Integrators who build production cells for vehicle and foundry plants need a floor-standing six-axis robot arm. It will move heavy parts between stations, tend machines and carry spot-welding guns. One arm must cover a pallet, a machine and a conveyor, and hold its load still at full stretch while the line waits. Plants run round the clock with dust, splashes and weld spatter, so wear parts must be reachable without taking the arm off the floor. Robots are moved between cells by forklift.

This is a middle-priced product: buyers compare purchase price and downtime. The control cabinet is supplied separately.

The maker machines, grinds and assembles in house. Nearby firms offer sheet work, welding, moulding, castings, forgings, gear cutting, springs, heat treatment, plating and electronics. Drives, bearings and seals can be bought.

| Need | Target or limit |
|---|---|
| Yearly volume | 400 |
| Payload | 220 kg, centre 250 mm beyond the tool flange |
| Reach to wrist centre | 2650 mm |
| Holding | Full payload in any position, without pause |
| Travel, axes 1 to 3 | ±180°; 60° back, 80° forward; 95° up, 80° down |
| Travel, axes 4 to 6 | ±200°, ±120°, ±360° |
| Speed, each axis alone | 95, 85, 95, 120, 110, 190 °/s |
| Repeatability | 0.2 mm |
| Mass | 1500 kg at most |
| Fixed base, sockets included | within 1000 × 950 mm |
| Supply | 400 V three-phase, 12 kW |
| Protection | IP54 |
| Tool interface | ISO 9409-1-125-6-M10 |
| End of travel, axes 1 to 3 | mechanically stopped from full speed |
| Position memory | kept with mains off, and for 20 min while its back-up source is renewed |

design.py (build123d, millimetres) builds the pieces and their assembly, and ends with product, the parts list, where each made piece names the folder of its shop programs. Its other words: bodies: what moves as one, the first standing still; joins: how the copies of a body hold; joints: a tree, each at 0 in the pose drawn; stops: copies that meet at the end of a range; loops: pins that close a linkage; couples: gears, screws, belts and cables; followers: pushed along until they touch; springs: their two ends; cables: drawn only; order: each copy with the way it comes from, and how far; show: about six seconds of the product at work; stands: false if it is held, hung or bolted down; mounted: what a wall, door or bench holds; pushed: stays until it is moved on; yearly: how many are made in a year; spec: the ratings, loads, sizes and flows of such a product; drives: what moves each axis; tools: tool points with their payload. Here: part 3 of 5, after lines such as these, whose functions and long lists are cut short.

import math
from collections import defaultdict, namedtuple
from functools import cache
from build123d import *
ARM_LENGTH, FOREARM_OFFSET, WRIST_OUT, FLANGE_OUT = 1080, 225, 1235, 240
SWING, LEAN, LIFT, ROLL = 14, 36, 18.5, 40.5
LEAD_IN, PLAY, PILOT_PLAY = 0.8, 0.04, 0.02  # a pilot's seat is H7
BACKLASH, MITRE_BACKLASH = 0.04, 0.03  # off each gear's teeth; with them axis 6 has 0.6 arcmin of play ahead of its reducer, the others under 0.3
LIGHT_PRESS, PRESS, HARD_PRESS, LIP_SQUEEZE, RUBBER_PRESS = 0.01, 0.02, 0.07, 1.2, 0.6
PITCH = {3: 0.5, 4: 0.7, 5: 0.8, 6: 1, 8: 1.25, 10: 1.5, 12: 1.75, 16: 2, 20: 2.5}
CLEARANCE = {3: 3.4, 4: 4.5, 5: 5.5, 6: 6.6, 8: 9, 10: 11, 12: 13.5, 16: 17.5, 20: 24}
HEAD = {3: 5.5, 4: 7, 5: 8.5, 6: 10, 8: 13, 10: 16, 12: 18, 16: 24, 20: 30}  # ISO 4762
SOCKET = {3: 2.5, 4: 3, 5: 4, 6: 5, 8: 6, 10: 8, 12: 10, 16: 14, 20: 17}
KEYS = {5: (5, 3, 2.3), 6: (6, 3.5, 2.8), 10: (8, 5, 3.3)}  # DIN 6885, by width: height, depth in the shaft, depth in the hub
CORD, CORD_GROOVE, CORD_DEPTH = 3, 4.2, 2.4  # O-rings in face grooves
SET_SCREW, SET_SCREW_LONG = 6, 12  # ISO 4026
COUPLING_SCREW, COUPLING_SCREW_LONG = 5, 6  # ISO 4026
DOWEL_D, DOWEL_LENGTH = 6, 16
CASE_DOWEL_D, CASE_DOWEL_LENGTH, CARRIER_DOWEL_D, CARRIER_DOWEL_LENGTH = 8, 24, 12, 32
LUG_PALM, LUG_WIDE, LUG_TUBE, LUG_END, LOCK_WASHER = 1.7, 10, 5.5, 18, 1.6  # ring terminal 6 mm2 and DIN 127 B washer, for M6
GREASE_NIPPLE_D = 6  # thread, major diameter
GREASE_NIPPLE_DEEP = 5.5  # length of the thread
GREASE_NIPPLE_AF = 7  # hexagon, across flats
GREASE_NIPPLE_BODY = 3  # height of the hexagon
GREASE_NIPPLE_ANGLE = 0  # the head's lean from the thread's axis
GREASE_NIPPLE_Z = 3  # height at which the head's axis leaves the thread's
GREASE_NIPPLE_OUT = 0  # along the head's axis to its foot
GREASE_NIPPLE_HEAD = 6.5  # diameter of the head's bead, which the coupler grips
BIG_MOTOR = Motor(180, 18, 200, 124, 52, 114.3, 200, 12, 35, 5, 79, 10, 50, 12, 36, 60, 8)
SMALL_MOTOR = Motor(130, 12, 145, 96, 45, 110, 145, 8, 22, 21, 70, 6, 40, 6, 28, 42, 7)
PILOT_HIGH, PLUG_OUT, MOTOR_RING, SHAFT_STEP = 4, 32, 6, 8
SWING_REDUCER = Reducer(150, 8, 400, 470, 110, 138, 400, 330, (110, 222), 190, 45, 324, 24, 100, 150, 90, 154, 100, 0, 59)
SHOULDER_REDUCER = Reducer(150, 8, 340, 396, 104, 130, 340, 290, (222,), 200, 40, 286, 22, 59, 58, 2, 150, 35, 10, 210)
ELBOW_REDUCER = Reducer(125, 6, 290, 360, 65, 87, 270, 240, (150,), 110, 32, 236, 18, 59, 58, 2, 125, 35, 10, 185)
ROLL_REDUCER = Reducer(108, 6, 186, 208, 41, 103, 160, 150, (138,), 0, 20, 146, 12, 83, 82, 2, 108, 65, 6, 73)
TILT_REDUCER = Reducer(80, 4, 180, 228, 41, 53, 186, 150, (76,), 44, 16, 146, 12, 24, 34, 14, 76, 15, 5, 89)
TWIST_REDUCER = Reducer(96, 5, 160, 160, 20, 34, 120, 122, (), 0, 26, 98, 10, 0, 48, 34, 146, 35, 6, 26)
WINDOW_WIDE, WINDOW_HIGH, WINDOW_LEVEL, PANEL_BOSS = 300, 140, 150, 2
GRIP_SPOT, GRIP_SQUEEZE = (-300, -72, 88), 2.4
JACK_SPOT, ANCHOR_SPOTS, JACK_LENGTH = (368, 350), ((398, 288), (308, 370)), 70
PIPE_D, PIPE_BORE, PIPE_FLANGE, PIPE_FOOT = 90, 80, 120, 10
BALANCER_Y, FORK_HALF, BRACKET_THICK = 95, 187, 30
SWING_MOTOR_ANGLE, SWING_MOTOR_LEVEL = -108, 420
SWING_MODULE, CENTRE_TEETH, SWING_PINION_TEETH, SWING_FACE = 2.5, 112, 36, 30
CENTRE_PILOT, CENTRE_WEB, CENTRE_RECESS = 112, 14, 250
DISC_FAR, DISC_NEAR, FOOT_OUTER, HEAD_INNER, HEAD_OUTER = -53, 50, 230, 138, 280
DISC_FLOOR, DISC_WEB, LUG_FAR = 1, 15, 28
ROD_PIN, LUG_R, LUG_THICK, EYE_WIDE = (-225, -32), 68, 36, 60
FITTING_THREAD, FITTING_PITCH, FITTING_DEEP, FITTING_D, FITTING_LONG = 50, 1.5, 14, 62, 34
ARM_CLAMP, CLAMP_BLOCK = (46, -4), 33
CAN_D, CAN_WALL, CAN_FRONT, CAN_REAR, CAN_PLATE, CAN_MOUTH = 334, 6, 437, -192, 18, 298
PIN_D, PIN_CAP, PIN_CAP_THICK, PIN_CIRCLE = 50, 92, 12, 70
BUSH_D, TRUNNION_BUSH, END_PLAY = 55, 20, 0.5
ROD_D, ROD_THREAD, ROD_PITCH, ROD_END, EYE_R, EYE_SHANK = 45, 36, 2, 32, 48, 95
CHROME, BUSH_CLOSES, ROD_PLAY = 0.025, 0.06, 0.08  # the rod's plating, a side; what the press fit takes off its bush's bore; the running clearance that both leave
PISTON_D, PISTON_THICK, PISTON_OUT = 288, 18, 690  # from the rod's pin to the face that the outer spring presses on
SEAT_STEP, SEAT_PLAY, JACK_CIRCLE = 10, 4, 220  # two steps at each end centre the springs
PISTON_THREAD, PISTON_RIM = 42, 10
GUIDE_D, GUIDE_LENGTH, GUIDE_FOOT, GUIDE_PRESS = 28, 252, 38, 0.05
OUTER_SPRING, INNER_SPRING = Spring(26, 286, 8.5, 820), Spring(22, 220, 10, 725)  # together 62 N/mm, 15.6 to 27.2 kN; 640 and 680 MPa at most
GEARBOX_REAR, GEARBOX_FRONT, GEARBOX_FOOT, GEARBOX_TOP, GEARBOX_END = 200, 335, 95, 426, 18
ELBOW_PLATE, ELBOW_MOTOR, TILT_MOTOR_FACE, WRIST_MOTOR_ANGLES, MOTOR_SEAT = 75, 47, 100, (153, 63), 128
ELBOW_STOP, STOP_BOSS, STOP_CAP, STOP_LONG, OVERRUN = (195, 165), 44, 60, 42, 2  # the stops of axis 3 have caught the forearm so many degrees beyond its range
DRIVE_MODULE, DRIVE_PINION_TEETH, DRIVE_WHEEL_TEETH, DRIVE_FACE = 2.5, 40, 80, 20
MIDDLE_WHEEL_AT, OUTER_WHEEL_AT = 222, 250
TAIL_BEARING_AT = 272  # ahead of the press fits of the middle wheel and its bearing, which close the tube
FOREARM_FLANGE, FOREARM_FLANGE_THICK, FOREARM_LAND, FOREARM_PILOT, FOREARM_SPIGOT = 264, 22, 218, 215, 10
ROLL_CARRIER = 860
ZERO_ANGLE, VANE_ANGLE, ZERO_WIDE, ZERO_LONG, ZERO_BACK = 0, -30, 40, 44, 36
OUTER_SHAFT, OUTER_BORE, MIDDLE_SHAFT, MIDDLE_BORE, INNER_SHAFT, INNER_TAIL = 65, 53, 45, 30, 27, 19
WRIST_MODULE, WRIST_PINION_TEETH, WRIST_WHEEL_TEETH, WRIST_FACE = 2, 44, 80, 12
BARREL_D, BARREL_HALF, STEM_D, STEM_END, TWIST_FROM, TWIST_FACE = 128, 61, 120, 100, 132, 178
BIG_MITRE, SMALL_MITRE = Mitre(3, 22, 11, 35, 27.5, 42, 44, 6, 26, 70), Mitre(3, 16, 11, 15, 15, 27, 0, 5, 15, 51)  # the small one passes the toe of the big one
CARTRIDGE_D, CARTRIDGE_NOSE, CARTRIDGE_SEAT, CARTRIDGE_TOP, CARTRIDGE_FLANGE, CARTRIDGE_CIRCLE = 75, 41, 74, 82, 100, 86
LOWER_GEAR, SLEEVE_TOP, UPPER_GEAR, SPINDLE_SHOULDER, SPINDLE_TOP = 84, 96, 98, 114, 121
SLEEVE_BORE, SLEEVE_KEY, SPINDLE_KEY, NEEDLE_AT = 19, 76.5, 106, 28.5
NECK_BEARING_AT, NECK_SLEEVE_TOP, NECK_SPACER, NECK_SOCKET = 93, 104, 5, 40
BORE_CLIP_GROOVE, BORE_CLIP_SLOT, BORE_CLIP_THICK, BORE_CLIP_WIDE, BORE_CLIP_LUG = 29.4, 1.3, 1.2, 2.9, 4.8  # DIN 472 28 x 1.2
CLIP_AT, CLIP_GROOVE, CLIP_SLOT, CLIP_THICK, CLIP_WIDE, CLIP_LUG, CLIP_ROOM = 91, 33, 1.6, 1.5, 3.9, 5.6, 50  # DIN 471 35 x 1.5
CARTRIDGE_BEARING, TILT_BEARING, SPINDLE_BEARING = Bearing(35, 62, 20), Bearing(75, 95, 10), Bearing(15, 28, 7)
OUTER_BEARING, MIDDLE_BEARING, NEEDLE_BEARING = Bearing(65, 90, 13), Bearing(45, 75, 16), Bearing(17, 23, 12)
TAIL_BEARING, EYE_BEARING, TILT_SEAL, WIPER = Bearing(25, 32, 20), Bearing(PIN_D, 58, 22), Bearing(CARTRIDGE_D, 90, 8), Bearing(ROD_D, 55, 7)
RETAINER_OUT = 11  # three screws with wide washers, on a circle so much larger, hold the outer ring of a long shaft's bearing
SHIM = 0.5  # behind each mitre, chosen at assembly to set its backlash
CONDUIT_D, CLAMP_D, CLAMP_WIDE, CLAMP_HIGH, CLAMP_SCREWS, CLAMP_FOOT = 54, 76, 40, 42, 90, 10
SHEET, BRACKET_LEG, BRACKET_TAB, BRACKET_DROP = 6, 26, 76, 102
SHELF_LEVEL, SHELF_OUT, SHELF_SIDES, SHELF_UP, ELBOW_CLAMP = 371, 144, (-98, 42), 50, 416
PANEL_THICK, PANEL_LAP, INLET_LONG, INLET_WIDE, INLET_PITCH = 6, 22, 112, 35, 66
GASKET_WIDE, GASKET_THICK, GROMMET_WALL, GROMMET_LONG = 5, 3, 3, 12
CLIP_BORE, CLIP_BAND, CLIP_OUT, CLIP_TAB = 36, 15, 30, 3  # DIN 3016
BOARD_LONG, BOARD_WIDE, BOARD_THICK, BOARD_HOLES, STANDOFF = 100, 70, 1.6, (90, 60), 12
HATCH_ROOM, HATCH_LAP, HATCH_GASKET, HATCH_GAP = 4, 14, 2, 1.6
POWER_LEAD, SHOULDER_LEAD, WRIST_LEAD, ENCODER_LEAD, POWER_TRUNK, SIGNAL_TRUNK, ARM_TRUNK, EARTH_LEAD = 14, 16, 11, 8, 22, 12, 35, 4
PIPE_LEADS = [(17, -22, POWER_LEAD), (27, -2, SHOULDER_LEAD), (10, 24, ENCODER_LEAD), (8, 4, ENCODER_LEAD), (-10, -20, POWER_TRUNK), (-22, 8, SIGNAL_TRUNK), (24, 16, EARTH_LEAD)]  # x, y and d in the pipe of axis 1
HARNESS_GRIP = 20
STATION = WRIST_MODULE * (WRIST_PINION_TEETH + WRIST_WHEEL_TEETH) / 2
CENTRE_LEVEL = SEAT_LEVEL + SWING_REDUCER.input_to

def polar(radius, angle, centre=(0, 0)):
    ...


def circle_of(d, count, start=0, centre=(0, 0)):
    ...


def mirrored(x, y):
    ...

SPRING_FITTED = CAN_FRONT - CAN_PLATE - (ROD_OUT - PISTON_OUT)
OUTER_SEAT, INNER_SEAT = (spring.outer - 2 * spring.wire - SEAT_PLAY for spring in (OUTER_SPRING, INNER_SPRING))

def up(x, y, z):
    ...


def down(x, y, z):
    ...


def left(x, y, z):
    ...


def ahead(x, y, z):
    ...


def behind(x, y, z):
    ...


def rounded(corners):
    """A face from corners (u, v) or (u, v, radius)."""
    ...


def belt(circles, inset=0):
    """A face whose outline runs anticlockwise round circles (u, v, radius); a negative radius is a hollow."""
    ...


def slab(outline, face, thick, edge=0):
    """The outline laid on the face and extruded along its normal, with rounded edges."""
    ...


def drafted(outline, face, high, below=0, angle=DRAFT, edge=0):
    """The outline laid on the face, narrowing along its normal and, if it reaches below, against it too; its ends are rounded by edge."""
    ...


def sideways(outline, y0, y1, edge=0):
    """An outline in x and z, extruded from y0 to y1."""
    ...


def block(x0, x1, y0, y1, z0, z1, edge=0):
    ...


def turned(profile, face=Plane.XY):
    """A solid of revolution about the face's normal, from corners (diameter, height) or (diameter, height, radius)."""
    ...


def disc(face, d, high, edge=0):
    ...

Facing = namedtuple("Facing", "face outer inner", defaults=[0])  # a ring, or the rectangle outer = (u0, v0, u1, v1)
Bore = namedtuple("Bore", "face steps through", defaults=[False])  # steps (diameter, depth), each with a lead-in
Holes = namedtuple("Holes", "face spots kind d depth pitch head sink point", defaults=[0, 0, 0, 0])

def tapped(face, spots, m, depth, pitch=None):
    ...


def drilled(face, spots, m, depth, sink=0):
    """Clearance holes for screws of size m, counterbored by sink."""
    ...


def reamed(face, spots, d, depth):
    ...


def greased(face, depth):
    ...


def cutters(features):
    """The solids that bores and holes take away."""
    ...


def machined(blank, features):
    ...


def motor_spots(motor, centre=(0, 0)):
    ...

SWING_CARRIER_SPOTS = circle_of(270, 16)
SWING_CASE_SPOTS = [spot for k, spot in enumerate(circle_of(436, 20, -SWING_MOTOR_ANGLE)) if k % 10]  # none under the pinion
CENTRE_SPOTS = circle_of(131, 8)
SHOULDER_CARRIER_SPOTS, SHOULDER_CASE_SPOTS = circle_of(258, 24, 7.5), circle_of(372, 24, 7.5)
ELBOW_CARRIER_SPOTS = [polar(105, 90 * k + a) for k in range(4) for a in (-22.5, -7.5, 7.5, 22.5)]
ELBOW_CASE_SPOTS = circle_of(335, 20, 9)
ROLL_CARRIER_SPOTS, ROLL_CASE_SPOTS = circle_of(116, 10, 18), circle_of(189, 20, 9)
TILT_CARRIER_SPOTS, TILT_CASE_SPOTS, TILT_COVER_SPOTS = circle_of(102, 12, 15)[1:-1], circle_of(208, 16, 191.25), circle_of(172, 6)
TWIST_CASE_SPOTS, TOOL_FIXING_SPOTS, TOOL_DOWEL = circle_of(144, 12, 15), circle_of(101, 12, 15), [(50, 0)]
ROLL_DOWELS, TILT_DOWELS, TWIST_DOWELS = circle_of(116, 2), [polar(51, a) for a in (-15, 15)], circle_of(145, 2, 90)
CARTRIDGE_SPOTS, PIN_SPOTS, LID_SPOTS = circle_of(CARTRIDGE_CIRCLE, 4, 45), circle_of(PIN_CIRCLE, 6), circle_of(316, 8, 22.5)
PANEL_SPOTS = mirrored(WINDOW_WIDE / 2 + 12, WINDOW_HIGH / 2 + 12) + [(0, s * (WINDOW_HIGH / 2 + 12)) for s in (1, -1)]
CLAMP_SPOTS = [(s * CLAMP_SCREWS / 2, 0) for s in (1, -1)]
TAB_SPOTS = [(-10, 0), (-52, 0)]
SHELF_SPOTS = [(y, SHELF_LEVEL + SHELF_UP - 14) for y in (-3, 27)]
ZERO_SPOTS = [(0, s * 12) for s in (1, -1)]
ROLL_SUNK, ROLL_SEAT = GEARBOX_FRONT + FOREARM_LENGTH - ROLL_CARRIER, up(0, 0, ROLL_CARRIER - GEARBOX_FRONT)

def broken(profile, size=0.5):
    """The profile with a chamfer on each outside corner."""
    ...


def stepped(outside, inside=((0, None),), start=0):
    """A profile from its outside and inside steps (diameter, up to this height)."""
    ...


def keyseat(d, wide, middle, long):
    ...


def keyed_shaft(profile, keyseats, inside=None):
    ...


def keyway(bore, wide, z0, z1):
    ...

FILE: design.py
# ---------------------------------------------------------------- spur gears
Gear = namedtuple("Gear", "module teeth teeth_from teeth_to profile bore key")


def gear_of(module, teeth, outside, inside, key):
    """The outside step without a diameter carries the teeth."""
    k = [d for d, _ in outside].index(None)
    return Gear(module, teeth, outside[k - 1][1] if k else 0, outside[k][1], stepped([(d or module * (teeth + 2), z) for d, z in outside], inside), min(d for d, _ in inside), key)


def half_tooth(module, teeth, radius, backlash=BACKLASH):
    """Half the angle of an involute tooth of 20 degrees at this radius."""
    involute, pitch = lambda a: math.tan(a) - a, module * teeth / 2
    base = pitch * math.cos(math.radians(20))
    return math.degrees((math.pi * module - 2 * backlash) / (4 * pitch) + involute(math.radians(20)) - involute(math.acos(min(1, base / radius))))

def spur_gear(gear, *holes):
    pitch, step = gear.module * gear.teeth / 2, 360 / gear.teeth
    root, tip = pitch - 1.25 * gear.module, pitch + gear.module + 0.2
    flank = [(r, half_tooth(gear.module, gear.teeth, r)) for r in (root, pitch, tip)]
    rising, falling = ([polar(r, s * a) for r, a in flank] for s in (-1, 1))
    tooth = [Edge.make_three_point_arc(*rising), Edge.make_line(rising[-1], falling[-1]), Edge.make_three_point_arc(*falling[::-1]), Edge.make_line(falling[0], polar(root, step - flank[0][1]))]
    teeth = Face(Wire([edge.rotate(Axis.Z, k * step) for k in range(gear.teeth) for edge in tooth]))
    with BuildPart() as wheel:
        add(turned(gear.profile))
        add(cutters(holes) + [keyway(round(gear.bore), key, -1, 200) for key in [gear.key] if key], mode=Mode.SUBTRACT)
        extrude(Pos(0, 0, -1) * teeth, 200, dir=(0, 0, 1), mode=Mode.INTERSECT)
    return wheel.part


SWING_PINION_LONG = SWING_MOTOR_LEVEL - BIG_MOTOR.collar - CENTRE_LEVEL + 1
SWING_PINION_SEAT, DRIVE_PINION_LONG = BIG_MOTOR.reach - BIG_MOTOR.collar + 1, SMALL_MOTOR.reach - SMALL_MOTOR.collar + 1
SLEEVE_HUB = CARTRIDGE_NOSE + 1 + CARTRIDGE_BEARING.wide
CENTRE_WHEEL = gear_of(SWING_MODULE, CENTRE_TEETH, [(None, SWING_FACE)], [(CENTRE_PILOT, CENTRE_WEB), (CENTRE_RECESS, None)], 0)
SWING_PINION = gear_of(SWING_MODULE, SWING_PINION_TEETH, [(56, SWING_PINION_LONG - SWING_FACE - 2), (None, SWING_PINION_LONG)], [(BIG_MOTOR.shaft, SWING_PINION_SEAT), (48, None)], BIG_MOTOR.key)
DRIVE_PINION = gear_of(DRIVE_MODULE, DRIVE_PINION_TEETH, [(None, DRIVE_FACE + 2), (44, DRIVE_PINION_LONG)], [(SMALL_MOTOR.shaft, None)], SMALL_MOTOR.key)
OUTER_WHEEL = gear_of(DRIVE_MODULE, DRIVE_WHEEL_TEETH, [(None, DRIVE_FACE), (92, 64), (77, GEARBOX_FRONT - FOREARM_SPIGOT - OUTER_WHEEL_AT)], [(MIDDLE_BEARING.outer - LIGHT_PRESS, MIDDLE_BEARING.wide), (OUTER_SHAFT + PRESS - HARD_PRESS, None)], 6)
MIDDLE_WHEEL = gear_of(DRIVE_MODULE, DRIVE_WHEEL_TEETH, [(None, DRIVE_FACE), (58, OUTER_WHEEL_AT - MIDDLE_WHEEL_AT)], [(MIDDLE_SHAFT + PRESS - HARD_PRESS, None)], 6)
SLEEVE_PINION, SLEEVE_WHEEL = (gear_of(WRIST_MODULE, teeth, [(46, LOWER_GEAR - SLEEVE_HUB), (None, LOWER_GEAR + WRIST_FACE - SLEEVE_HUB)], [(BIG_MITRE.bore + 0.06, CLIP_AT - SLEEVE_HUB), (CLIP_ROOM, None)], 6) for teeth in (WRIST_PINION_TEETH, WRIST_WHEEL_TEETH))
SPINDLE_PINION, SPINDLE_WHEEL = (gear_of(WRIST_MODULE, teeth, [(None, WRIST_FACE), (25, SPINDLE_SHOULDER - UPPER_GEAR)], [(SMALL_MITRE.bore - PRESS, None)], 5) for teeth in (WRIST_PINION_TEETH, WRIST_WHEEL_TEETH))
CENTRE_HOLES = drilled(up(0, 0, CENTRE_WEB), CENTRE_SPOTS, 8, CENTRE_WEB + 1)
MIDDLE_RETAINERS = tapped(down(0, 0, 0), circle_of(MIDDLE_BEARING.outer + RETAINER_OUT, 3, 60), 5, 11)
PULLER_HOLES = tapped(up(0, 0, WRIST_FACE), circle_of(50, 2, 90), 6, WRIST_FACE + 1)


def make_centre_wheel():
    return spur_gear(CENTRE_WHEEL, CENTRE_HOLES)


def make_swing_pinion():
    return spur_gear(SWING_PINION)


def make_drive_pinion():
    return spur_gear(DRIVE_PINION)


def make_outer_wheel():
    return spur_gear(OUTER_WHEEL, MIDDLE_RETAINERS)


def make_middle_wheel():
    return spur_gear(MIDDLE_WHEEL)


def make_sleeve_pinion():
    return spur_gear(SLEEVE_PINION)


def make_sleeve_wheel():
    return spur_gear(SLEEVE_WHEEL)


def make_spindle_pinion():
    return spur_gear(SPINDLE_PINION, PULLER_HOLES)


def make_spindle_wheel():
    return spur_gear(SPINDLE_WHEEL, PULLER_HOLES)


# ---------------------------------------------------------------- the three shafts in the forearm, by their distance from axis 3
APEX, NECK_SPINDLE_GRIP = WRIST_OUT - STATION, NECK_BEARING_AT + SPINDLE_BEARING.wide + NECK_SPACER
OUTER_FROM, OUTER_TO = OUTER_WHEEL_AT + MIDDLE_BEARING.wide + 2, ROLL_CARRIER + ROLL_REDUCER.length
MIDDLE_TO, INNER_FROM, INNER_TO = APEX - SLEEVE_HUB - 2, TILT_MOTOR_FACE + SMALL_MOTOR.reach + 4, APEX - NECK_SPINDLE_GRIP
COUPLING_FROM, COUPLING_TO = TILT_MOTOR_FACE + SMALL_MOTOR.collar, MIDDLE_WHEEL_AT - 3
OUTER_TUBE = stepped([(OUTER_SHAFT + PRESS, GEARBOX_FRONT - FOREARM_SPIGOT + OUTER_BEARING.wide), (OUTER_SHAFT + 3, ROLL_CARRIER), (OUTER_SHAFT + PRESS, OUTER_TO)], [(OUTER_BORE, None)], OUTER_FROM)
MIDDLE_TUBE = stepped([(MIDDLE_SHAFT + PRESS, OUTER_WHEEL_AT + MIDDLE_BEARING.wide), (MIDDLE_SHAFT + 3, MIDDLE_TO)],
                      [(TAIL_BEARING.outer + 0.5, TAIL_BEARING_AT), (TAIL_BEARING.outer - PRESS, TAIL_BEARING_AT + TAIL_BEARING.wide), (MIDDLE_BORE, APEX - NECK_SLEEVE_TOP - 2), (BIG_MITRE.bore + 0.06, None)], MIDDLE_WHEEL_AT)
# The inner shaft is pressed onto the neck spindle, whose ball bearing locates both; its tail runs in a sealed needle bearing and slides in the coupling
INNER_BAR = stepped([(INNER_TAIL - PRESS, COUPLING_TO + 2), (TAIL_BEARING.bore, TAIL_BEARING_AT + TAIL_BEARING.wide + 4), (INNER_SHAFT, INNER_TO)], [(0, INNER_TO - NECK_SOCKET), (SMALL_MITRE.bore - PRESS, None)], INNER_FROM)
OUTER_KEYS = [keyseat(OUTER_SHAFT, 6, OUTER_FROM + 32, 20), keyseat(OUTER_SHAFT, 6, OUTER_TO - 32, 20)]
MIDDLE_KEYS = [keyseat(MIDDLE_SHAFT, 6, MIDDLE_WHEEL_AT + 14, 20)]
INNER_KEYS = [keyseat(INNER_TAIL, 6, (INNER_FROM + COUPLING_TO) / 2, 40)]
# Keyways in the sockets at the wrist end and in the coupling: bore, width, from and to
MIDDLE_KEYWAY, INNER_KEYWAY = (BIG_MITRE.bore, 6, APEX - SLEEVE_KEY - 16, MIDDLE_TO + 1), (SMALL_MITRE.bore, 5, INNER_TO - NECK_SOCKET + 5, INNER_TO + 1)
COUPLING_KEYWAY = (SMALL_MOTOR.shaft, 6, -1, COUPLING_TO - COUPLING_FROM + 1)
# The coupling is pushed onto its motor's shaft by hand, as the pinions are, and a set screw clamps it on the key
COUPLING_D, MOTOR_KEY_TOP = 38, SMALL_MOTOR.shaft / 2 - KEYS[SMALL_MOTOR.key][1] + KEYS[SMALL_MOTOR.key][0]
COUPLING = stepped([(COUPLING_D, COUPLING_TO - COUPLING_FROM)], [(SMALL_MOTOR.shaft + PILOT_PLAY, INNER_FROM - COUPLING_FROM - 2), (INNER_TAIL + PRESS, None)])
COUPLING_LOCK = tapped(ahead(COUPLING_D / 2, 0, DRIVE_PINION_LONG / 2), [(0, 0)], COUPLING_SCREW, COUPLING_SCREW_LONG)


def make_outer_shaft():
    return keyed_shaft(OUTER_TUBE, OUTER_KEYS)


def make_middle_shaft():
    return keyed_shaft(MIDDLE_TUBE, MIDDLE_KEYS, MIDDLE_KEYWAY)


def make_inner_shaft():
    return keyed_shaft(INNER_BAR, INNER_KEYS, INNER_KEYWAY)


def make_coupling():
    return machined(keyed_shaft(COUPLING, [], COUPLING_KEYWAY), [COUPLING_LOCK])


# ---------------------------------------------------------------- the wrist's four like bearing cartridges and their shafts, from the mitres' apex
CARTRIDGE = stepped([(CARTRIDGE_D - 0.03, CARTRIDGE_SEAT), (CARTRIDGE_FLANGE, CARTRIDGE_TOP)], [(CARTRIDGE_BEARING.outer - LIGHT_PRESS, SLEEVE_HUB + SHIM), (55, None)], CARTRIDGE_NOSE)
CARTRIDGE_HOLES = drilled(up(0, 0, CARTRIDGE_TOP), CARTRIDGE_SPOTS, 5, CARTRIDGE_TOP - CARTRIDGE_SEAT + 1, 4.5)
NEEDLE_SEAT, BORE_CLIP_AT = (NEEDLE_BEARING.outer - PRESS, NEEDLE_AT + NEEDLE_BEARING.wide), NECK_BEARING_AT + SPINDLE_BEARING.wide
MITRE_SLEEVE = stepped([(BIG_MITRE.bore + PRESS, CLIP_AT), (CLIP_GROOVE, CLIP_AT + CLIP_SLOT), (BIG_MITRE.bore + PRESS, SLEEVE_TOP)], [NEEDLE_SEAT, (SLEEVE_BORE, None)], BIG_MITRE.front)
NECK_SLEEVE = stepped([(BIG_MITRE.bore + PRESS, NECK_SLEEVE_TOP)], [NEEDLE_SEAT, (SLEEVE_BORE + 2, NECK_BEARING_AT), (SPINDLE_BEARING.outer - LIGHT_PRESS, BORE_CLIP_AT), (BORE_CLIP_GROOVE, BORE_CLIP_AT + BORE_CLIP_SLOT),
                                                                   (SPINDLE_BEARING.outer - LIGHT_PRESS, None)], BIG_MITRE.front)
SLEEVE_KEYS = [keyseat(BIG_MITRE.bore, 6, BIG_MITRE.back - 7, 14), keyseat(BIG_MITRE.bore, 6, SLEEVE_KEY, 28)]
# The mitres' thrust goes from the large one straight into its bearing, and from the small one through the spindle's two shoulders
SPINDLE_LOWER, SPINDLE_UPPER = (SMALL_MITRE.bore + PRESS + LIGHT_PRESS, SMALL_MITRE.back + SHIM), [(NEEDLE_BEARING.bore, UPPER_GEAR), (SMALL_MITRE.bore + LIGHT_PRESS, SPINDLE_TOP)]
MITRE_SPINDLE = stepped([SPINDLE_LOWER, *SPINDLE_UPPER], start=SMALL_MITRE.front - 1)
NECK_SPINDLE = stepped([SPINDLE_LOWER, (NEEDLE_BEARING.bore, NECK_BEARING_AT), (SMALL_MITRE.bore + LIGHT_PRESS, NECK_SPINDLE_GRIP + NECK_SOCKET - 2)], start=SMALL_MITRE.front - 1)
SPINDLE_KEYS = [keyseat(SMALL_MITRE.bore, 5, SMALL_MITRE.back - 6, 12), keyseat(SMALL_MITRE.bore, 5, SPINDLE_KEY, 14)]
NECK_SPINDLE_KEYS = [SPINDLE_KEYS[0], keyseat(SMALL_MITRE.bore, 5, NECK_SPINDLE_GRIP + NECK_SOCKET / 2 - 2, 28)]
TILT_SPINDLE_END = -BARREL_HALF - TILT_REDUCER.input_to + 4
TILT_SPINDLE = stepped([(SMALL_MITRE.bore + LIGHT_PRESS, END_PLAY - BARREL_HALF - TILT_REDUCER.input_from), *SPINDLE_UPPER], start=TILT_SPINDLE_END)
TILT_SPINDLE_KEYS = [keyseat(SMALL_MITRE.bore, 5, TILT_SPINDLE_END + 28, 45), SPINDLE_KEYS[1]]


def make_cartridge():
    return machined(turned(CARTRIDGE), [CARTRIDGE_HOLES])


def make_mitre_sleeve():
    return keyed_shaft(MITRE_SLEEVE, SLEEVE_KEYS)


def make_neck_sleeve():
    return keyed_shaft(NECK_SLEEVE, SLEEVE_KEYS)


def make_neck_spindle():
    return keyed_shaft(NECK_SPINDLE, NECK_SPINDLE_KEYS)


def make_mitre_spindle():
    return keyed_shaft(MITRE_SPINDLE, SPINDLE_KEYS)


def make_tilt_spindle():
    return keyed_shaft(TILT_SPINDLE, TILT_SPINDLE_KEYS)


# ---------------------------------------------------------------- balancer
ROD_SHOULDER, RELIEF = PISTON_OUT - EYE_SHANK, 5
GUIDE_BUSH_D, GUIDE_BUSH_LONG, ROD_HOLLOW, PISTON_HUB = 32, 20, 240, 66
ROD_GROUND = ROD_D - PLAY - 2 * CHROME
ROD_ENDS = [(ROD_THREAD, ROD_SHOULDER + RELIEF, ROD_SHOULDER + ROD_END), (PISTON_THREAD, -RELIEF, -ROD_END)]  # thread, from and to
BALANCER_ROD = stepped([(PISTON_THREAD, -RELIEF), (PISTON_THREAD - 3, 0), (ROD_GROUND, ROD_SHOULDER), (ROD_THREAD - 3, ROD_SHOULDER + RELIEF), (ROD_THREAD, ROD_SHOULDER + ROD_END)],
                       [(GUIDE_BUSH_D, GUIDE_BUSH_LONG - ROD_END), (GUIDE_D + 2, ROD_HOLLOW - ROD_END), (0, None)], -ROD_END)
PISTON = broken([(PISTON_HUB, -ROD_END), (PISTON_HUB, -PISTON_THICK), (2 * PISTON_HUB, -PISTON_THICK), (PISTON_D, -PISTON_RIM), (PISTON_D, 0), (OUTER_SEAT, 0), (OUTER_SEAT, SEAT_STEP), (INNER_SEAT, SEAT_STEP),
                 (INNER_SEAT, 2 * SEAT_STEP), (INNER_SEAT - 12, 2 * SEAT_STEP), (INNER_SEAT - 12, 0), (PISTON_THREAD, 0), (PISTON_THREAD, -ROD_END)])
# The bar bears the piston and its share of the springs: 600 N at 215 from the boss are 60 MPa and 0.3 of sag, which the rod's bush follows within its play
GUIDE_BAR = stepped([(GUIDE_D + GUIDE_PRESS, 0), (GUIDE_D - PLAY, GUIDE_LENGTH)], start=-GUIDE_FOOT)
GUIDE_END = tapped(down(0, 0, -GUIDE_FOOT), [(0, 0)], 8, 15)
GLAND_HIGH = 20  # holds a grease chamber and a wiper
GLAND_BORE = ROD_D - PLAY + ROD_PLAY + BUSH_CLOSES  # before it is pressed in
GUIDE_BUSH = stepped([(BUSH_D + HARD_PRESS, 0), (BUSH_D + 15, GLAND_HIGH)], [(GLAND_BORE, 4), (ROD_D + 3, GLAND_HIGH - WIPER.wide), (WIPER.outer, None)], 2 - CAN_PLATE - 14)
GLAND_NIPPLE = greased(ahead((BUSH_D + 15) / 2, 0, 8.5), 12)
TRUNNION_PIN = stepped([(PIN_D - PLAY, 0), (PIN_CAP, PIN_CAP_THICK)], start=-BRACKET_THICK - 4 - TRUNNION_BUSH)
LUG_PIN = stepped([(PIN_D - PLAY, 0), (PIN_CAP, PIN_CAP_THICK)], start=LUG_FAR + 1 + PIN_CAP_THICK + 4 - FOOT_OUTER)
PIN_HOLES = drilled(up(0, 0, PIN_CAP_THICK), PIN_SPOTS, 8, PIN_CAP_THICK + 1, 7)
PIN_NIPPLE = greased(PIN_HOLES.face, GREASE_NIPPLE_DEEP + 2.5)
PIN_WAY = Holes(PIN_HOLES.face, [(0, 0)], "drill", GREASE_NIPPLE_D - PITCH[GREASE_NIPPLE_D], PIN_CAP_THICK + BRACKET_THICK + TRUNNION_BUSH + 5)
EYE_NIPPLE = greased(Plane((*polar(EYE_R, -80), 0), (0, 0, 1), (*polar(1, -80), 0)), EYE_R - EYE_BEARING.outer / 2 + 1)
EYE_THREAD = tapped(ahead(EYE_SHANK, 0, 0), [(0, 0)], ROD_THREAD, ROD_END + 4, ROD_PITCH)
# A set screw bears on each thread of the rod
EYE_LOCK = tapped(down(EYE_SHANK - ROD_END / 2 - 3, 0, -EYE_WIDE / 2), [(0, 0)], SET_SCREW, (EYE_WIDE - ROD_THREAD) / 2 + 2)
PISTON_LOCK = tapped(ahead(PISTON_HUB / 2, 0, -(ROD_END + PISTON_THICK) / 2), [(0, 0)], SET_SCREW, (PISTON_HUB - PISTON_THREAD) / 2 + 2)
EYE_FEATURES = [*[Facing(face, (-EYE_R, -EYE_R, EYE_SHANK, EYE_R)) for face in (up(0, 0, EYE_WIDE / 2), down(0, 0, -EYE_WIDE / 2))], Facing(EYE_THREAD.face, (-30, -30, 30, 30)),
                Bore(up(0, 0, EYE_WIDE / 2), [(EYE_BEARING.outer - PRESS, EYE_WIDE + 1)], True), EYE_THREAD]
EYE_OUTLINE = [(0, 0, EYE_R), (EYE_SHANK, -26, 4), (EYE_SHANK, 26, 4)]


def make_balancer_rod():
    return turned(BALANCER_ROD)


def make_piston():
    return machined(turned(PISTON), [PISTON_LOCK])


def make_guide_bar():
    return machined(turned(GUIDE_BAR), [GUIDE_END])


def make_guide_bush():
    return machined(turned(GUIDE_BUSH), [GLAND_NIPPLE])


def make_trunnion_pin():
    return machined(turned(TRUNNION_PIN), [PIN_HOLES, PIN_WAY, PIN_NIPPLE])


def make_lug_pin():
    return machined(turned(LUG_PIN), [PIN_HOLES])


def rod_eye_casting():
    with BuildPart() as eye:
        add(drafted(belt(EYE_OUTLINE), Plane.XY, EYE_WIDE / 2, EYE_WIDE / 2))
        split(bisect_by=EYE_THREAD.face, keep=Keep.BOTTOM)
    return eye.part


def make_rod_eye():
    return machined(rod_eye_casting(), [*EYE_FEATURES, EYE_LOCK, EYE_NIPPLE])


def sleeve(outer, bore, long):
    return turned([(bore, 0), (outer, 0), (outer, long), (bore, long)])


def make_outer_spring():
    return sleeve(OUTER_SPRING.outer, OUTER_SPRING.outer - 2 * OUTER_SPRING.wire, SPRING_FITTED)


def make_inner_spring():
    return sleeve(INNER_SPRING.outer, INNER_SPRING.outer - 2 * INNER_SPRING.wire, SPRING_FITTED - 2 * SEAT_STEP)


# ================================================================ sheet pieces, blocks and the board
LEG, LEG_END = BRACKET_LEG / 2, -BRACKET_DROP - CLAMP_SCREWS / 2 - 12
BRACKET_OUTLINE = [(LEG, LEG, 4), (LEG - BRACKET_TAB, LEG, 4), (LEG - BRACKET_TAB, -LEG, 4), (-LEG, -LEG, 4), (-LEG, LEG_END, 4), (LEG, LEG_END, 4)]
CONDUIT_BRACKET_FEATURES = [drilled(up(0, 0, SHEET), TAB_SPOTS, 6, SHEET + 1), tapped(up(0, 0, SHEET), [(0, u - BRACKET_DROP) for u, _ in CLAMP_SPOTS], 6, SHEET + 1)]


def make_conduit_bracket():
    return machined(slab(rounded(BRACKET_OUTLINE), Plane.XY, SHEET), CONDUIT_BRACKET_FEATURES)


SHELF_BEND, SHELF_ROOT = 7, -18
SHELF_FLAT = SHELF_BEND + SHEET
SHELF_CLAMPS = [(ELBOW_CLAMP - GEARBOX_FRONT + 3, y) for y in (8, -72)]
SHELF_OUTLINE = [(SHELF_FLAT, SHELF_ROOT), (SHELF_FLAT + 12, SHELF_ROOT, 4), (SHELF_FLAT + 12, SHELF_SIDES[0], 6), (SHELF_OUT, SHELF_SIDES[0], 6), (SHELF_OUT, SHELF_SIDES[1], 6), (SHELF_FLAT, SHELF_SIDES[1])]
SHELF_FEATURES = [drilled(ahead(SHEET, 0, -SHELF_LEVEL), SHELF_SPOTS, 8, SHEET + 1), tapped(up(0, 0, SHEET), [(x + u, y) for x, y in SHELF_CLAMPS for u, _ in CLAMP_SPOTS], 6, SHEET + 1)]


def make_conduit_shelf():
    with BuildPart() as shelf:
        add(slab(rounded(SHELF_OUTLINE), Plane.XY, SHEET))
        add(sideways(rounded([(0, 0, SHELF_FLAT), (SHELF_FLAT + 1, 0), (SHELF_FLAT + 1, SHEET), (SHEET, SHEET, SHELF_BEND), (SHEET, SHELF_UP), (0, SHELF_UP)]), SHELF_ROOT, SHELF_SIDES[1]))
    return machined(shelf.part, SHELF_FEATURES)


INLETS, BOARD_SPOT = [(-72, s * INLET_PITCH / 2) for s in (1, -1)], (76, 0)
INLET_SPOTS = mirrored(65, 16)  # heavy-duty connector, size 24B
BOARD_SPOTS = mirrored(BOARD_HOLES[0] / 2, BOARD_HOLES[1] / 2)
CELL_SPOT, CELL_FIXINGS = (-8, -14), (10.425, 27.375)  # holder of the CR123 size, for an ER17335 cell of 3.6 V
PANEL_OUTLINE = [(*c, 10) for c in mirrored(WINDOW_WIDE / 2 + PANEL_LAP, WINDOW_HIGH / 2 + PANEL_LAP)]
HATCH_HALF = (BOARD_LONG / 2 + HATCH_ROOM, BOARD_WIDE / 2 + HATCH_ROOM)
HATCH_OUTLINE, HATCH_SPOTS = [(*c, 6) for c in mirrored(*[half + HATCH_LAP for half in HATCH_HALF])], mirrored(*[half + HATCH_LAP / 2 for half in HATCH_HALF])
PANEL_WINDOWS = [[(x + u, y + v, 2) for u, v in mirrored(*half)] for (x, y), half in [(inlet, (INLET_LONG / 2, INLET_WIDE / 2)) for inlet in INLETS] + [(BOARD_SPOT, HATCH_HALF)]]
EARTH_SPOT = (60, -61)
PANEL_FEATURES = [drilled(up(0, 0, PANEL_THICK), PANEL_SPOTS, 6, PANEL_THICK + 1), tapped(up(0, 0, PANEL_THICK), [(x + u, y + v) for x, y in INLETS for u, v in INLET_SPOTS], 4, PANEL_THICK + 1),
                  tapped(up(*BOARD_SPOT, PANEL_THICK), HATCH_SPOTS, 5, PANEL_THICK + 1), tapped(up(0, 0, PANEL_THICK), [EARTH_SPOT], 6, PANEL_THICK + 1)]
HATCH_FEATURES = [drilled(up(0, 0, PANEL_THICK), HATCH_SPOTS, 5, PANEL_THICK + 1), Holes(up(0, 0, PANEL_THICK), BOARD_SPOTS, "drill", 4.2, PANEL_THICK + 1)]


def make_connector_plate():
    with BuildPart() as plate:
        add(slab(rounded(PANEL_OUTLINE), Plane.XY, PANEL_THICK))
        add([slab(rounded(window), up(0, 0, -1), PANEL_THICK + 2) for window in PANEL_WINDOWS], mode=Mode.SUBTRACT)
    return machined(plate.part, PANEL_FEATURES)


def make_battery_hatch():  # comes off with the board, so that the cell is changed from outside
    return machined(slab(rounded(HATCH_OUTLINE), Plane.XY, PANEL_THICK), HATCH_FEATURES)


def make_battery_board():  # keeps the six encoders' turn counts
    with BuildPart() as board:
        with BuildSketch():
            Rectangle(BOARD_LONG, BOARD_WIDE)
            with Locations(*BOARD_SPOTS, *[(CELL_SPOT[0] + u, CELL_SPOT[1]) for u in CELL_FIXINGS]):
                Circle(1.6, mode=Mode.SUBTRACT)
        extrude(amount=BOARD_THICK)
    return board.part


Block = namedtuple("Block", "long wide high corner holes")
CLAMP_SPACER = Block(CLAMP_SCREWS + 20, CLAMP_WIDE, CLAMP_BLOCK, 6, drilled(up(0, 0, CLAMP_BLOCK), CLAMP_SPOTS, 6, CLAMP_BLOCK + 1))
ZERO_BLOCK = Block(ZERO_LONG, ZERO_WIDE, 16, 4, drilled(up(0, 0, 16), ZERO_SPOTS, 5, 17, 6))
ZERO_VANE = Block(ZERO_LONG + 6, ZERO_WIDE, 20, 4, drilled(up(0, 0, 20), ZERO_SPOTS, 5, 21, 8))
MARK_WIDE, MARK_DEEP = 2, 1


def milled_block(size, mark):
    with BuildPart() as part:
        with BuildSketch():
            RectangleRounded(size.long, size.wide, size.corner)
        extrude(amount=size.high)
        if mark:
            with Locations((0, 0, size.high)):
                Box(size.long, MARK_WIDE, 2 * MARK_DEEP, mode=Mode.SUBTRACT)
    return machined(part.part, [size.holes])


def make_clamp_spacer():
    return milled_block(CLAMP_SPACER, False)


def make_zero_block():
    return milled_block(ZERO_BLOCK, True)


def make_zero_vane():
    """It bears no mark: axis 4 is mastered by its two gauge holes, in line with the block's groove."""
    return milled_block(ZERO_VANE, False)


# ================================================================ bought pieces
def groove(d, face):
    return face.location * Pos(0, 0, -CORD_DEPTH) * sleeve(d + CORD_GROOVE, d - CORD_GROOVE, CORD_DEPTH + 1)


def ring_of(d, cord, z=0):
    with BuildPart() as ring:
        with Locations((0, 0, z)):
            Torus(d / 2, cord / 2)
    return ring.part


def socket(across, face, deep):
    return slab(rounded(circle_of(across / math.cos(math.radians(30)), 6)), face.offset(-deep), deep + 1)


@cache
def make_screw(m, long):
    with BuildPart() as screw:
        add(turned([(0, -long), (m - 1.2, -long), (m, 0.6 - long), (m, 0), (HEAD[m], 0), (HEAD[m], 0.9 * m), (HEAD[m] - 0.18 * m, m), (0, m)]))
        add(socket(SOCKET[m], up(0, 0, m), 0.55 * m), mode=Mode.SUBTRACT)
    return screw.part


def make_jack_screw():
    with BuildPart() as bolt:
        add(socket(30, up(0, 0, 11.5), 11.5))
        add(turned([(0, -JACK_LENGTH), (18, -JACK_LENGTH), (20, 1 - JACK_LENGTH), (20, 1), (0, 1)]))
    return bolt.part


def make_jack_nut():
    with BuildPart() as nut:
        add(socket(30, up(0, 0, 17), 17))
        Cylinder(10, 40, mode=Mode.SUBTRACT)
    return nut.part


@cache
def grub(d, long, across):
    """A plug or set screw without a head."""
    with BuildPart() as screw:
        add(turned([(0, -long), (d - 1.2, -long), (d, 0.6 - long), (d, 0), (0, 0)]))
        add(socket(across, Plane.XY, 4.5), mode=Mode.SUBTRACT)
    return screw.part


def make_grease_nipple_nipple():
    lean = math.radians(GREASE_NIPPLE_ANGLE)
    along = (math.sin(lean), 0, math.cos(lean))
    with BuildPart() as nipple:
        Cylinder(GREASE_NIPPLE_D / 2, GREASE_NIPPLE_DEEP, align=(Align.CENTER, Align.CENTER, Align.MAX))
        chamfer(nipple.edges().group_by(Axis.Z)[0], 0.6)
        with BuildSketch():
            RegularPolygon(GREASE_NIPPLE_AF / 2, 6, major_radius=False, rotation=30)  # a flat faces +x
        extrude(amount=GREASE_NIPPLE_BODY)
        with BuildSketch(Plane(origin=(0, 0, GREASE_NIPPLE_Z), x_dir=(along[2], 0, -along[0]), z_dir=(0, -1, 0))):  # half the head
            f = GREASE_NIPPLE_OUT
            Polygon((0, 0), (3, 0), (3, f), (2.45, f + 1.4), (2.45, f + 2.8), (GREASE_NIPPLE_HEAD / 2, f + 3.8), (GREASE_NIPPLE_HEAD / 2, f + 4.9), (1.6, f + 7.5), (0, f + 7.5), align=None)
        revolve(axis=Axis((0, 0, GREASE_NIPPLE_Z), along))
        with Locations(Plane(origin=(0, 0, GREASE_NIPPLE_Z), x_dir=(along[2], 0, -along[0]), z_dir=along).offset(GREASE_NIPPLE_OUT + 7.5)):
            Cylinder(1, 1, mode=Mode.SUBTRACT)
            with Locations((0, 0, -0.9)):
                Sphere(0.9)  # the ball that closes it
        with Locations((0, 0, -GREASE_NIPPLE_DEEP)):
            Cylinder(1.25, GREASE_NIPPLE_DEEP + GREASE_NIPPLE_Z, align=(Align.CENTER, Align.CENTER, Align.MIN), mode=Mode.SUBTRACT)
    return nipple.part


def make_stop_cap():
    return turned([(STOP_BOSS - RUBBER_PRESS, 3), (STOP_CAP, 3, 2), (STOP_CAP, STOP_LONG - 2, 4), (STOP_BOSS - RUBBER_PRESS, STOP_LONG - 2)])


def make_conduit_fitting():
    """Its claws hold the conduit's corrugations, and a split insert in its neck grips the leads."""
    return turned(stepped([(FITTING_THREAD, 0), (FITTING_D, FITTING_LONG)], [(ARM_TRUNK + 0.4, 6), (CONDUIT_D + 0.6, None)], -FITTING_DEEP))


def make_dowel():
    return turned(broken([(0, 0), (DOWEL_D + LIGHT_PRESS, 0), (DOWEL_D + LIGHT_PRESS, DOWEL_LENGTH), (0, DOWEL_LENGTH)], DOWEL_D / 10))


def make_diamond_pin(pin):
    """Its round shank is p6 in a hole of H7, so that it cannot turn. The head bears on its lands, along y, and gives way along x."""
    shank, head, edge, relieved = pin.d + PRESS, pin.d - pin.play, pin.d / 10, 0.4 * pin.d
    land = math.sqrt(head ** 2 - pin.land ** 2) / 2
    with BuildPart() as part:
        add(turned([(0, 0), (shank - 2 * edge, 0), (shank, edge), (shank, pin.long / 2), (head, pin.long / 2), (head, pin.long - edge), (head - 2 * edge, pin.long), (0, pin.long)]))
        with BuildSketch(up(0, 0, pin.long / 2)):
            Circle(pin.d)
            tip = land * relieved / (relieved - pin.land / 2)
            Polygon((relieved, 0), (0, tip), (-relieved, 0), (0, -tip), align=None, mode=Mode.SUBTRACT)
        extrude(amount=pin.long, mode=Mode.SUBTRACT)
    return part.part


@cache
def make_key(wide, long):
    with BuildPart() as key:
        with BuildSketch():
            SlotOverall(long, wide)
        extrude(amount=KEYS[wide][0])
    return key.part

def make_circlip():
    inner = CLIP_GROOVE / 2
    with BuildPart() as clip:
        with BuildSketch():
            with Locations((0, 0.2 * CLIP_WIDE)):
                Circle(inner + 0.8 * CLIP_WIDE)
            with Locations((0, -inner)):
                Rectangle(15, 4 * CLIP_LUG)
            Circle(inner + CLIP_LUG, mode=Mode.INTERSECT)
            Circle(inner, mode=Mode.SUBTRACT)
            Rectangle(5, CLIP_GROOVE, align=(Align.CENTER, Align.MAX), mode=Mode.SUBTRACT)
            with Locations(*[polar(inner + 3, a) for a in (-105, -75)]):
                Circle(1.25, mode=Mode.SUBTRACT)
        extrude(amount=CLIP_THICK)
    return clip.part


def make_bore_clip():
    outer = BORE_CLIP_GROOVE / 2
    with BuildPart() as clip:
        with BuildSketch():
            Circle(outer)
            with Locations((0, -0.2 * BORE_CLIP_WIDE)):
                Circle(outer - 0.8 * BORE_CLIP_WIDE, mode=Mode.SUBTRACT)
            with Locations(*[polar(outer - BORE_CLIP_LUG / 2 - 0.05, a) for a in (-114, -66)]):
                Circle(BORE_CLIP_LUG / 2 - 0.1)
                Circle(1, mode=Mode.SUBTRACT)
            Rectangle(5.4, BORE_CLIP_GROOVE, align=(Align.CENTER, Align.MAX), mode=Mode.SUBTRACT)
        extrude(amount=BORE_CLIP_THICK)
    return clip.part


def bush(outer, bore, long):
    return turned(stepped([(outer, long)], [(bore, None)]))


def make_inner_ring(b):
    pitch, ball = (b.bore + b.outer) / 2, min((b.outer - b.bore) * 0.26, b.wide * 0.6)
    return bush(pitch - 0.7 * ball, b.bore, b.wide) - ring_of(pitch, ball + 0.1, b.wide / 2)


def make_outer_ring(b):
    """With its row of balls."""
    pitch, ball = (b.bore + b.outer) / 2, min((b.outer - b.bore) * 0.26, b.wide * 0.6)
    return bush(b.outer, pitch + 0.7 * ball, b.wide) + ring_of(pitch, ball, b.wide / 2)


def make_lip_seal(shaft, outer, high):
    wall = (outer - shaft) / 4
    return turned([(shaft + 2 * wall, 0), (outer, 0), (outer, high), (outer - wall, high), (outer - wall, 0.3 * high), (shaft + 2 * wall, 0.3 * high), (shaft + 1.5 * wall, 0.95 * high), (shaft, 0.75 * high)])


def make_mitre(mitre):
    """A straight mitre gear; its apex is the origin. The teeth follow a spur gear on the back cone."""
    m, cone = mitre.module, mitre.module * mitre.teeth / math.sqrt(2)
    at = lambda rise, share=1: (share * (cone + rise) * math.sqrt(2), share * (cone - rise) / math.sqrt(2))
    toe = 1 - mitre.face / cone
    flank = [(rise, (cone + rise) * math.sin(math.radians(180 / (mitre.teeth * math.sqrt(2)) - half_tooth(m, mitre.teeth * math.sqrt(2), cone + rise, MITRE_BACKLASH)))) for rise in (-1.25 * m, -0.5 * m, 0, 0.5 * m, 1.2 * m)]
    gap = [(rise, across) for rise, across in flank] + [(rise, -across) for rise, across in flank[::-1]]
    section = lambda share: Face(Wire.make_polygon([(at(rise, share)[0] / 2, share * across, at(rise, share)[1]) for rise, across in gap]))
    heel_root, toe_root = at(-1.5 * m), at(-1.5 * m, toe)
    back = [heel_root, (mitre.hub, heel_root[1] + 1), (mitre.hub, mitre.back)] if mitre.hub else [at(cone - mitre.back * math.sqrt(2))]
    with BuildPart() as cutter:
        loft([section(toe - 0.02), section(1.02)], ruled=True)
    with BuildPart() as gear:
        add(turned([(mitre.bore, mitre.front), (toe_root[0] - 3, mitre.front), toe_root, at(m, toe), at(m), *back, (mitre.bore, mitre.back)]))
        add(disc(up(0, 0, mitre.toe), mitre.outside, mitre.back), mode=Mode.INTERSECT)
        add(keyway(mitre.bore, mitre.key, 0, mitre.back + 1), mode=Mode.SUBTRACT)
        add([Rot(0, 0, (k + 0.5) * 360 / mitre.teeth) * cutter.part for k in range(mitre.teeth)], mode=Mode.SUBTRACT)
    return gear.part


def make_conduit_clamp():
    """Split polyamide clamp for corrugated conduit; the conduit runs along y."""
    with BuildPart() as clamp:
        add(slab(rounded([(*c, 6) for c in mirrored(CLAMP_SCREWS / 2 + 9, CLAMP_WIDE / 2 - 4)]), Plane.XY, CLAMP_FOOT))
        add(block(-22, 22, 3 - CLAMP_WIDE / 2, CLAMP_WIDE / 2 - 3, 0, CLAMP_HIGH))
        add(turned([(0, 0), (CLAMP_D, 0, 3), (CLAMP_D, CLAMP_WIDE, 3), (0, CLAMP_WIDE)], left(0, -CLAMP_WIDE / 2, CLAMP_HIGH)))
        add(disc(left(0, -CLAMP_WIDE, CLAMP_HIGH), CONDUIT_D + 1, 2 * CLAMP_WIDE), mode=Mode.SUBTRACT)
    return machined(clamp.part, [drilled(up(0, 0, CLAMP_FOOT), CLAMP_SPOTS, 6, CLAMP_FOOT + 1)])


def make_harness_clamp():
    """Split rubber insert that grips the seven leads behind the inlets; from here to the turntable they are free to twist."""
    with BuildPart() as insert:
        add(turned(stepped([(PIPE_BORE + GRIP_SQUEEZE, HARNESS_GRIP)])))
        for x, y, d in PIPE_LEADS:
            with Locations((x, y, HARNESS_GRIP)):
                Hole(d / 2)
    return insert.part


def grommet(hole):
    return turned(stepped([(hole + RUBBER_PRESS, 0), (hole + 8, GROMMET_WALL)], [(hole - 2 * GROMMET_WALL, None)], -GROMMET_LONG))


def make_lead_clip():
    """Its screw is the origin; the leads run along y."""
    with BuildPart() as clip:
        add(block(-8, CLIP_OUT, -CLIP_BAND / 2, CLIP_BAND / 2, 0, CLIP_TAB))
        add(disc(left(CLIP_OUT, -CLIP_BAND / 2, CLIP_BORE / 2 + 2), CLIP_BORE + 5, CLIP_BAND))
        add(disc(left(CLIP_OUT, -CLIP_BAND, CLIP_BORE / 2 + 2), CLIP_BORE, 2 * CLIP_BAND), mode=Mode.SUBTRACT)
        add(disc(up(0, 0, -1), CLEARANCE[6], CLIP_TAB + 2), mode=Mode.SUBTRACT)
    return clip.part


def make_panel_gasket():
    with BuildPart() as gasket:
        with BuildSketch():
            RectangleRounded(WINDOW_WIDE + 2 * GASKET_WIDE, WINDOW_HIGH + 2 * GASKET_WIDE, 12 + GASKET_WIDE)
            RectangleRounded(WINDOW_WIDE, WINDOW_HIGH, 12, mode=Mode.SUBTRACT)
        extrude(amount=-GASKET_THICK)
    return gasket.part


def make_hatch_gasket():
    with BuildPart() as gasket:
        with BuildSketch():
            add(rounded(HATCH_OUTLINE))
            RectangleRounded(2 * HATCH_HALF[0], 2 * HATCH_HALF[1], 2, mode=Mode.SUBTRACT)
            with Locations(*HATCH_SPOTS):
                Circle(3, mode=Mode.SUBTRACT)
        extrude(amount=-HATCH_GASKET)
    return gasket.part


def make_earth_lug():
    with BuildPart() as lug:
        add(slab(belt([(0, 0, LUG_WIDE / 2), (LUG_END - 9, 0, LUG_TUBE / 2)]), Plane.XY, LUG_PALM))
        add(disc(ahead(LUG_END - 9, 0, LUG_TUBE / 2 + 0.1), LUG_TUBE, 9))
        add(disc(behind(LUG_END, 0, LUG_TUBE / 2 + 0.1), EARTH_LEAD, 8), mode=Mode.SUBTRACT)
        Hole(3.2)
    return lug.part


def make_lock_washer():
    return sleeve(11.8, 6.1, LOCK_WASHER) - block(0, 7, -0.3, 0.3, -1, 3)


INLET_FLANGE, INLET_DEEP = 4, 22


def make_inlet(columns):
    with BuildPart() as inlet:
        add(slab(rounded([(*c, 4) for c in mirrored(70, 22)]), Plane.XY, INLET_FLANGE))
        add(slab(rounded([(*c, 4) for c in mirrored(60, 21.5)]), Plane.XY, 29))
        add(block(1 - INLET_LONG / 2, INLET_LONG / 2 - 1, 1 - INLET_WIDE / 2, INLET_WIDE / 2 - 1, -INLET_DEEP, 0))
        add(block(-53, 53, -16, 16, 14, 30), mode=Mode.SUBTRACT)
        with Locations((0, 0, 14)), GridLocations(96 / columns, 7, columns, 4):
            Cylinder(1.3, 12, align=(Align.CENTER, Align.CENTER, Align.MIN))
    return machined(inlet.part, [drilled(up(0, 0, INLET_FLANGE), INLET_SPOTS, 4, INLET_FLANGE + 1)])


# ---------------------------------------------------------------- servo motors: the flange's face is z = 0, the shaft points to +z
def motor_rooms(m):
    """Heights of the stator's rear end, the brake's and the encoder's; diameter of the rotor."""
    return -0.68 * m.body, 4 - m.body, 8 - m.body - m.cap, round(0.52 * m.frame)


def motor_plugs(m):
    """Where the power and the encoder lead leave."""
    return (m.frame / 2 + PLUG_OUT, 0, m.plug / 2 + 6 - m.body), (m.cap_d / 2 + PLUG_OUT, 0, -m.body - m.cap / 2)


def make_motor_housing(m):
    stator, brake, encoder, rotor = motor_rooms(m)
    octagon = lambda across: rounded([(*c, 8) for c in circle_of(across / math.cos(math.radians(22.5)), 8, 22.5)])
    with BuildPart() as housing:
        add(slab(rounded([(*c, 14) for c in mirrored(m.frame / 2, m.frame / 2)]), down(0, 0, 0), m.flange))
        add(slab(octagon(m.frame - 8), down(0, 0, 0), m.body))
        add(slab(octagon(m.frame - 2), down(0, 0, stator - 4), m.body + stator - 8))
        add(disc(down(0, 0, -m.body), m.cap_d, m.cap, 10))
        add(turned(stepped([(m.pilot - PLAY, PILOT_HIGH)], start=-2)))
        for (x, _, z), d in zip(motor_plugs(m), (m.plug, 22)):
            add(turned([(0, 0), (d - 6, 0), (d - 6, 8), (d, 8), (d, 22), (d - 4, 22), (d - 4, PLUG_OUT + 6), (0, PLUG_OUT + 6)], behind(x, 0, z)))
        throat = m.shaft + SHAFT_STEP + 0.1
        add(turned([(0, PILOT_HIGH + 1), (throat, PILOT_HIGH + 1), (throat, -m.flange - 6), (rotor + 2, -m.flange - 6), (rotor + 2, stator + 10), (m.shaft + 0.1, stator + 10), (m.shaft + 0.1, stator),
                    (m.frame - 30, stator), (m.frame - 30, brake), (m.shaft + 2, brake), (m.shaft + 2, brake - 8), (m.cap_d - 14, brake - 8), (m.cap_d - 14, encoder), (0, encoder)]), mode=Mode.SUBTRACT)
        add([groove(m.pilot + MOTOR_RING, Plane.XY), disc(down(0, 0, PILOT_HIGH), m.seal, m.seal_high)], mode=Mode.SUBTRACT)
    return machined(housing.part, [drilled(down(0, 0, -m.flange), motor_spots(m), m.screw, m.flange + 1)])


def rotor_thread(m):
    return tapped(up(0, 0, m.reach), [(0, 0)], m.end_screw, 2.5 * m.end_screw)


def make_motor_rotor(m):
    stator, brake, encoder, rotor = motor_rooms(m)
    with BuildPart() as shaft:
        add(turned(stepped([(12, brake - 6), (m.shaft, stator + 10.2), (rotor, -m.flange - 6.2), (m.shaft + SHAFT_STEP, m.collar), (m.shaft, m.reach)], start=encoder + 6)))
        with BuildSketch(Plane((m.shaft / 2 - KEYS[m.key][1], 0, m.reach - 4 - m.key_length / 2), (0, 0, 1), (1, 0, 0))):
            SlotOverall(m.key_length, m.key)
        extrude(amount=KEYS[m.key][0])
    return machined(shaft.part, [rotor_thread(m)])


def make_motor_seal(m):
    """The motor's face is a wall of a grease room. This lip runs on the shaft's collar and keeps the grease from winding and brake."""
    return make_lip_seal(m.shaft + SHAFT_STEP - LIP_SQUEEZE, m.seal + 0.2, m.seal_high)


def make_motor_brake(m):
    stator, brake, _, _ = motor_rooms(m)
    return turned([(m.shaft + 1, brake), (m.frame - 36, brake), (m.frame - 36, stator - 16), (m.frame - 60, stator - 16), (m.frame - 60, stator - 11), (m.frame - 36, stator - 11), (m.frame - 36, stator), (m.shaft + 1, stator)])


def make_motor_encoder(m):
    _, brake, encoder, _ = motor_rooms(m)
    return turned([(0, encoder + 3), (58, encoder + 3), (58, brake - 8), (12.5, brake - 8), (12.5, encoder + 5), (0, encoder + 5)])


# ---------------------------------------------------------------- cycloidal reducers: the carrier's face is z = 0
VANE_FACE = Plane((*polar(ROLL_REDUCER.flange / 2 + 2, VANE_ANGLE), ROLL_SUNK + 29), (0, 0, 1), (*polar(1, VANE_ANGLE), 0))
CASE_HOLES = {
    SWING_REDUCER: [drilled(down(0, 0, SWING_REDUCER.flange_from), SWING_CASE_SPOTS, 12, 29)],
    SHOULDER_REDUCER: [drilled(down(0, 0, SHOULDER_REDUCER.flange_from), SHOULDER_CASE_SPOTS, 12, 27, 13)],
    ELBOW_REDUCER: [drilled(down(0, 0, ELBOW_REDUCER.flange_from), ELBOW_CASE_SPOTS, 10, 23, 11)],
    ROLL_REDUCER: [tapped(up(0, 0, ROLL_REDUCER.flange_to), ROLL_CASE_SPOTS, 8, 16), tapped(VANE_FACE, ZERO_SPOTS, 5, 10), Holes(up(0, 0, ROLL_REDUCER.length).rotated((0, 0, -ROLL)), ROLL_CARRIER_SPOTS, "drill", 18, 6),
                   Holes(down(0, 0, ROLL_REDUCER.flange_from), circle_of(ROLL_REDUCER.flange - 1, 36, VANE_ANGLE + 5)[1:-1], "drill", 8, 20)],
    TILT_REDUCER: [drilled(up(0, 0, TILT_REDUCER.flange_to), TILT_CASE_SPOTS, 8, 13), tapped(up(0, 0, TILT_REDUCER.length), TILT_COVER_SPOTS, 5, 12)],
    TWIST_REDUCER: [tapped(up(0, 0, TWIST_REDUCER.flange_to), TWIST_CASE_SPOTS, 6, 14), reamed(up(0, 0, TWIST_REDUCER.flange_to), TWIST_DOWELS, CASE_DOWEL_D, CASE_DOWEL_LENGTH / 2 + 1)],
}
CARRIER_HOLES = {
    SWING_REDUCER: [tapped(down(0, 0, 0), SWING_CARRIER_SPOTS, 16, 28)],
    SHOULDER_REDUCER: [tapped(down(0, 0, 0), SHOULDER_CARRIER_SPOTS, 12, 26)],
    ELBOW_REDUCER: [tapped(down(0, 0, 0), ELBOW_CARRIER_SPOTS, 12, 24)],
    ROLL_REDUCER: [drilled(up(0, 0, ROLL_REDUCER.length - 6), ROLL_CARRIER_SPOTS, 10, ROLL_REDUCER.length, 17), reamed(down(0, 0, 0), ROLL_DOWELS, CARRIER_DOWEL_D, CARRIER_DOWEL_LENGTH / 2 + 1)],
    TILT_REDUCER: [drilled(up(0, 0, TILT_REDUCER.length - 6), TILT_CARRIER_SPOTS, 10, TILT_REDUCER.length, 12), reamed(down(0, 0, 0), TILT_DOWELS, CARRIER_DOWEL_D, CARRIER_DOWEL_LENGTH / 2)],
    TWIST_REDUCER: [tapped(down(0, 0, 0), TOOL_FIXING_SPOTS, 8, 16), reamed(down(0, 0, 0), TOOL_DOWEL, DOWEL_D, DOWEL_LENGTH / 2)],
}
INPUT_HOLES = {SWING_REDUCER: [tapped(up(0, 0, SWING_REDUCER.input_to), CENTRE_SPOTS, 8, 14)]}


def seal_face(r):
    """The face of the case's flange that bears on a casting, and the diameter of its O-ring."""
    return (down(0, 0, r.flange_from), r.front + 9) if r is TILT_REDUCER else (up(0, 0, r.flange_to), r.back + 7)


def main_bearings(r, grow):
    return [ring_of(r.core, r.ball + grow, z) for z in (r.plate + r.ball / 2 + 1, r.length - 9 - r.ball / 2)]
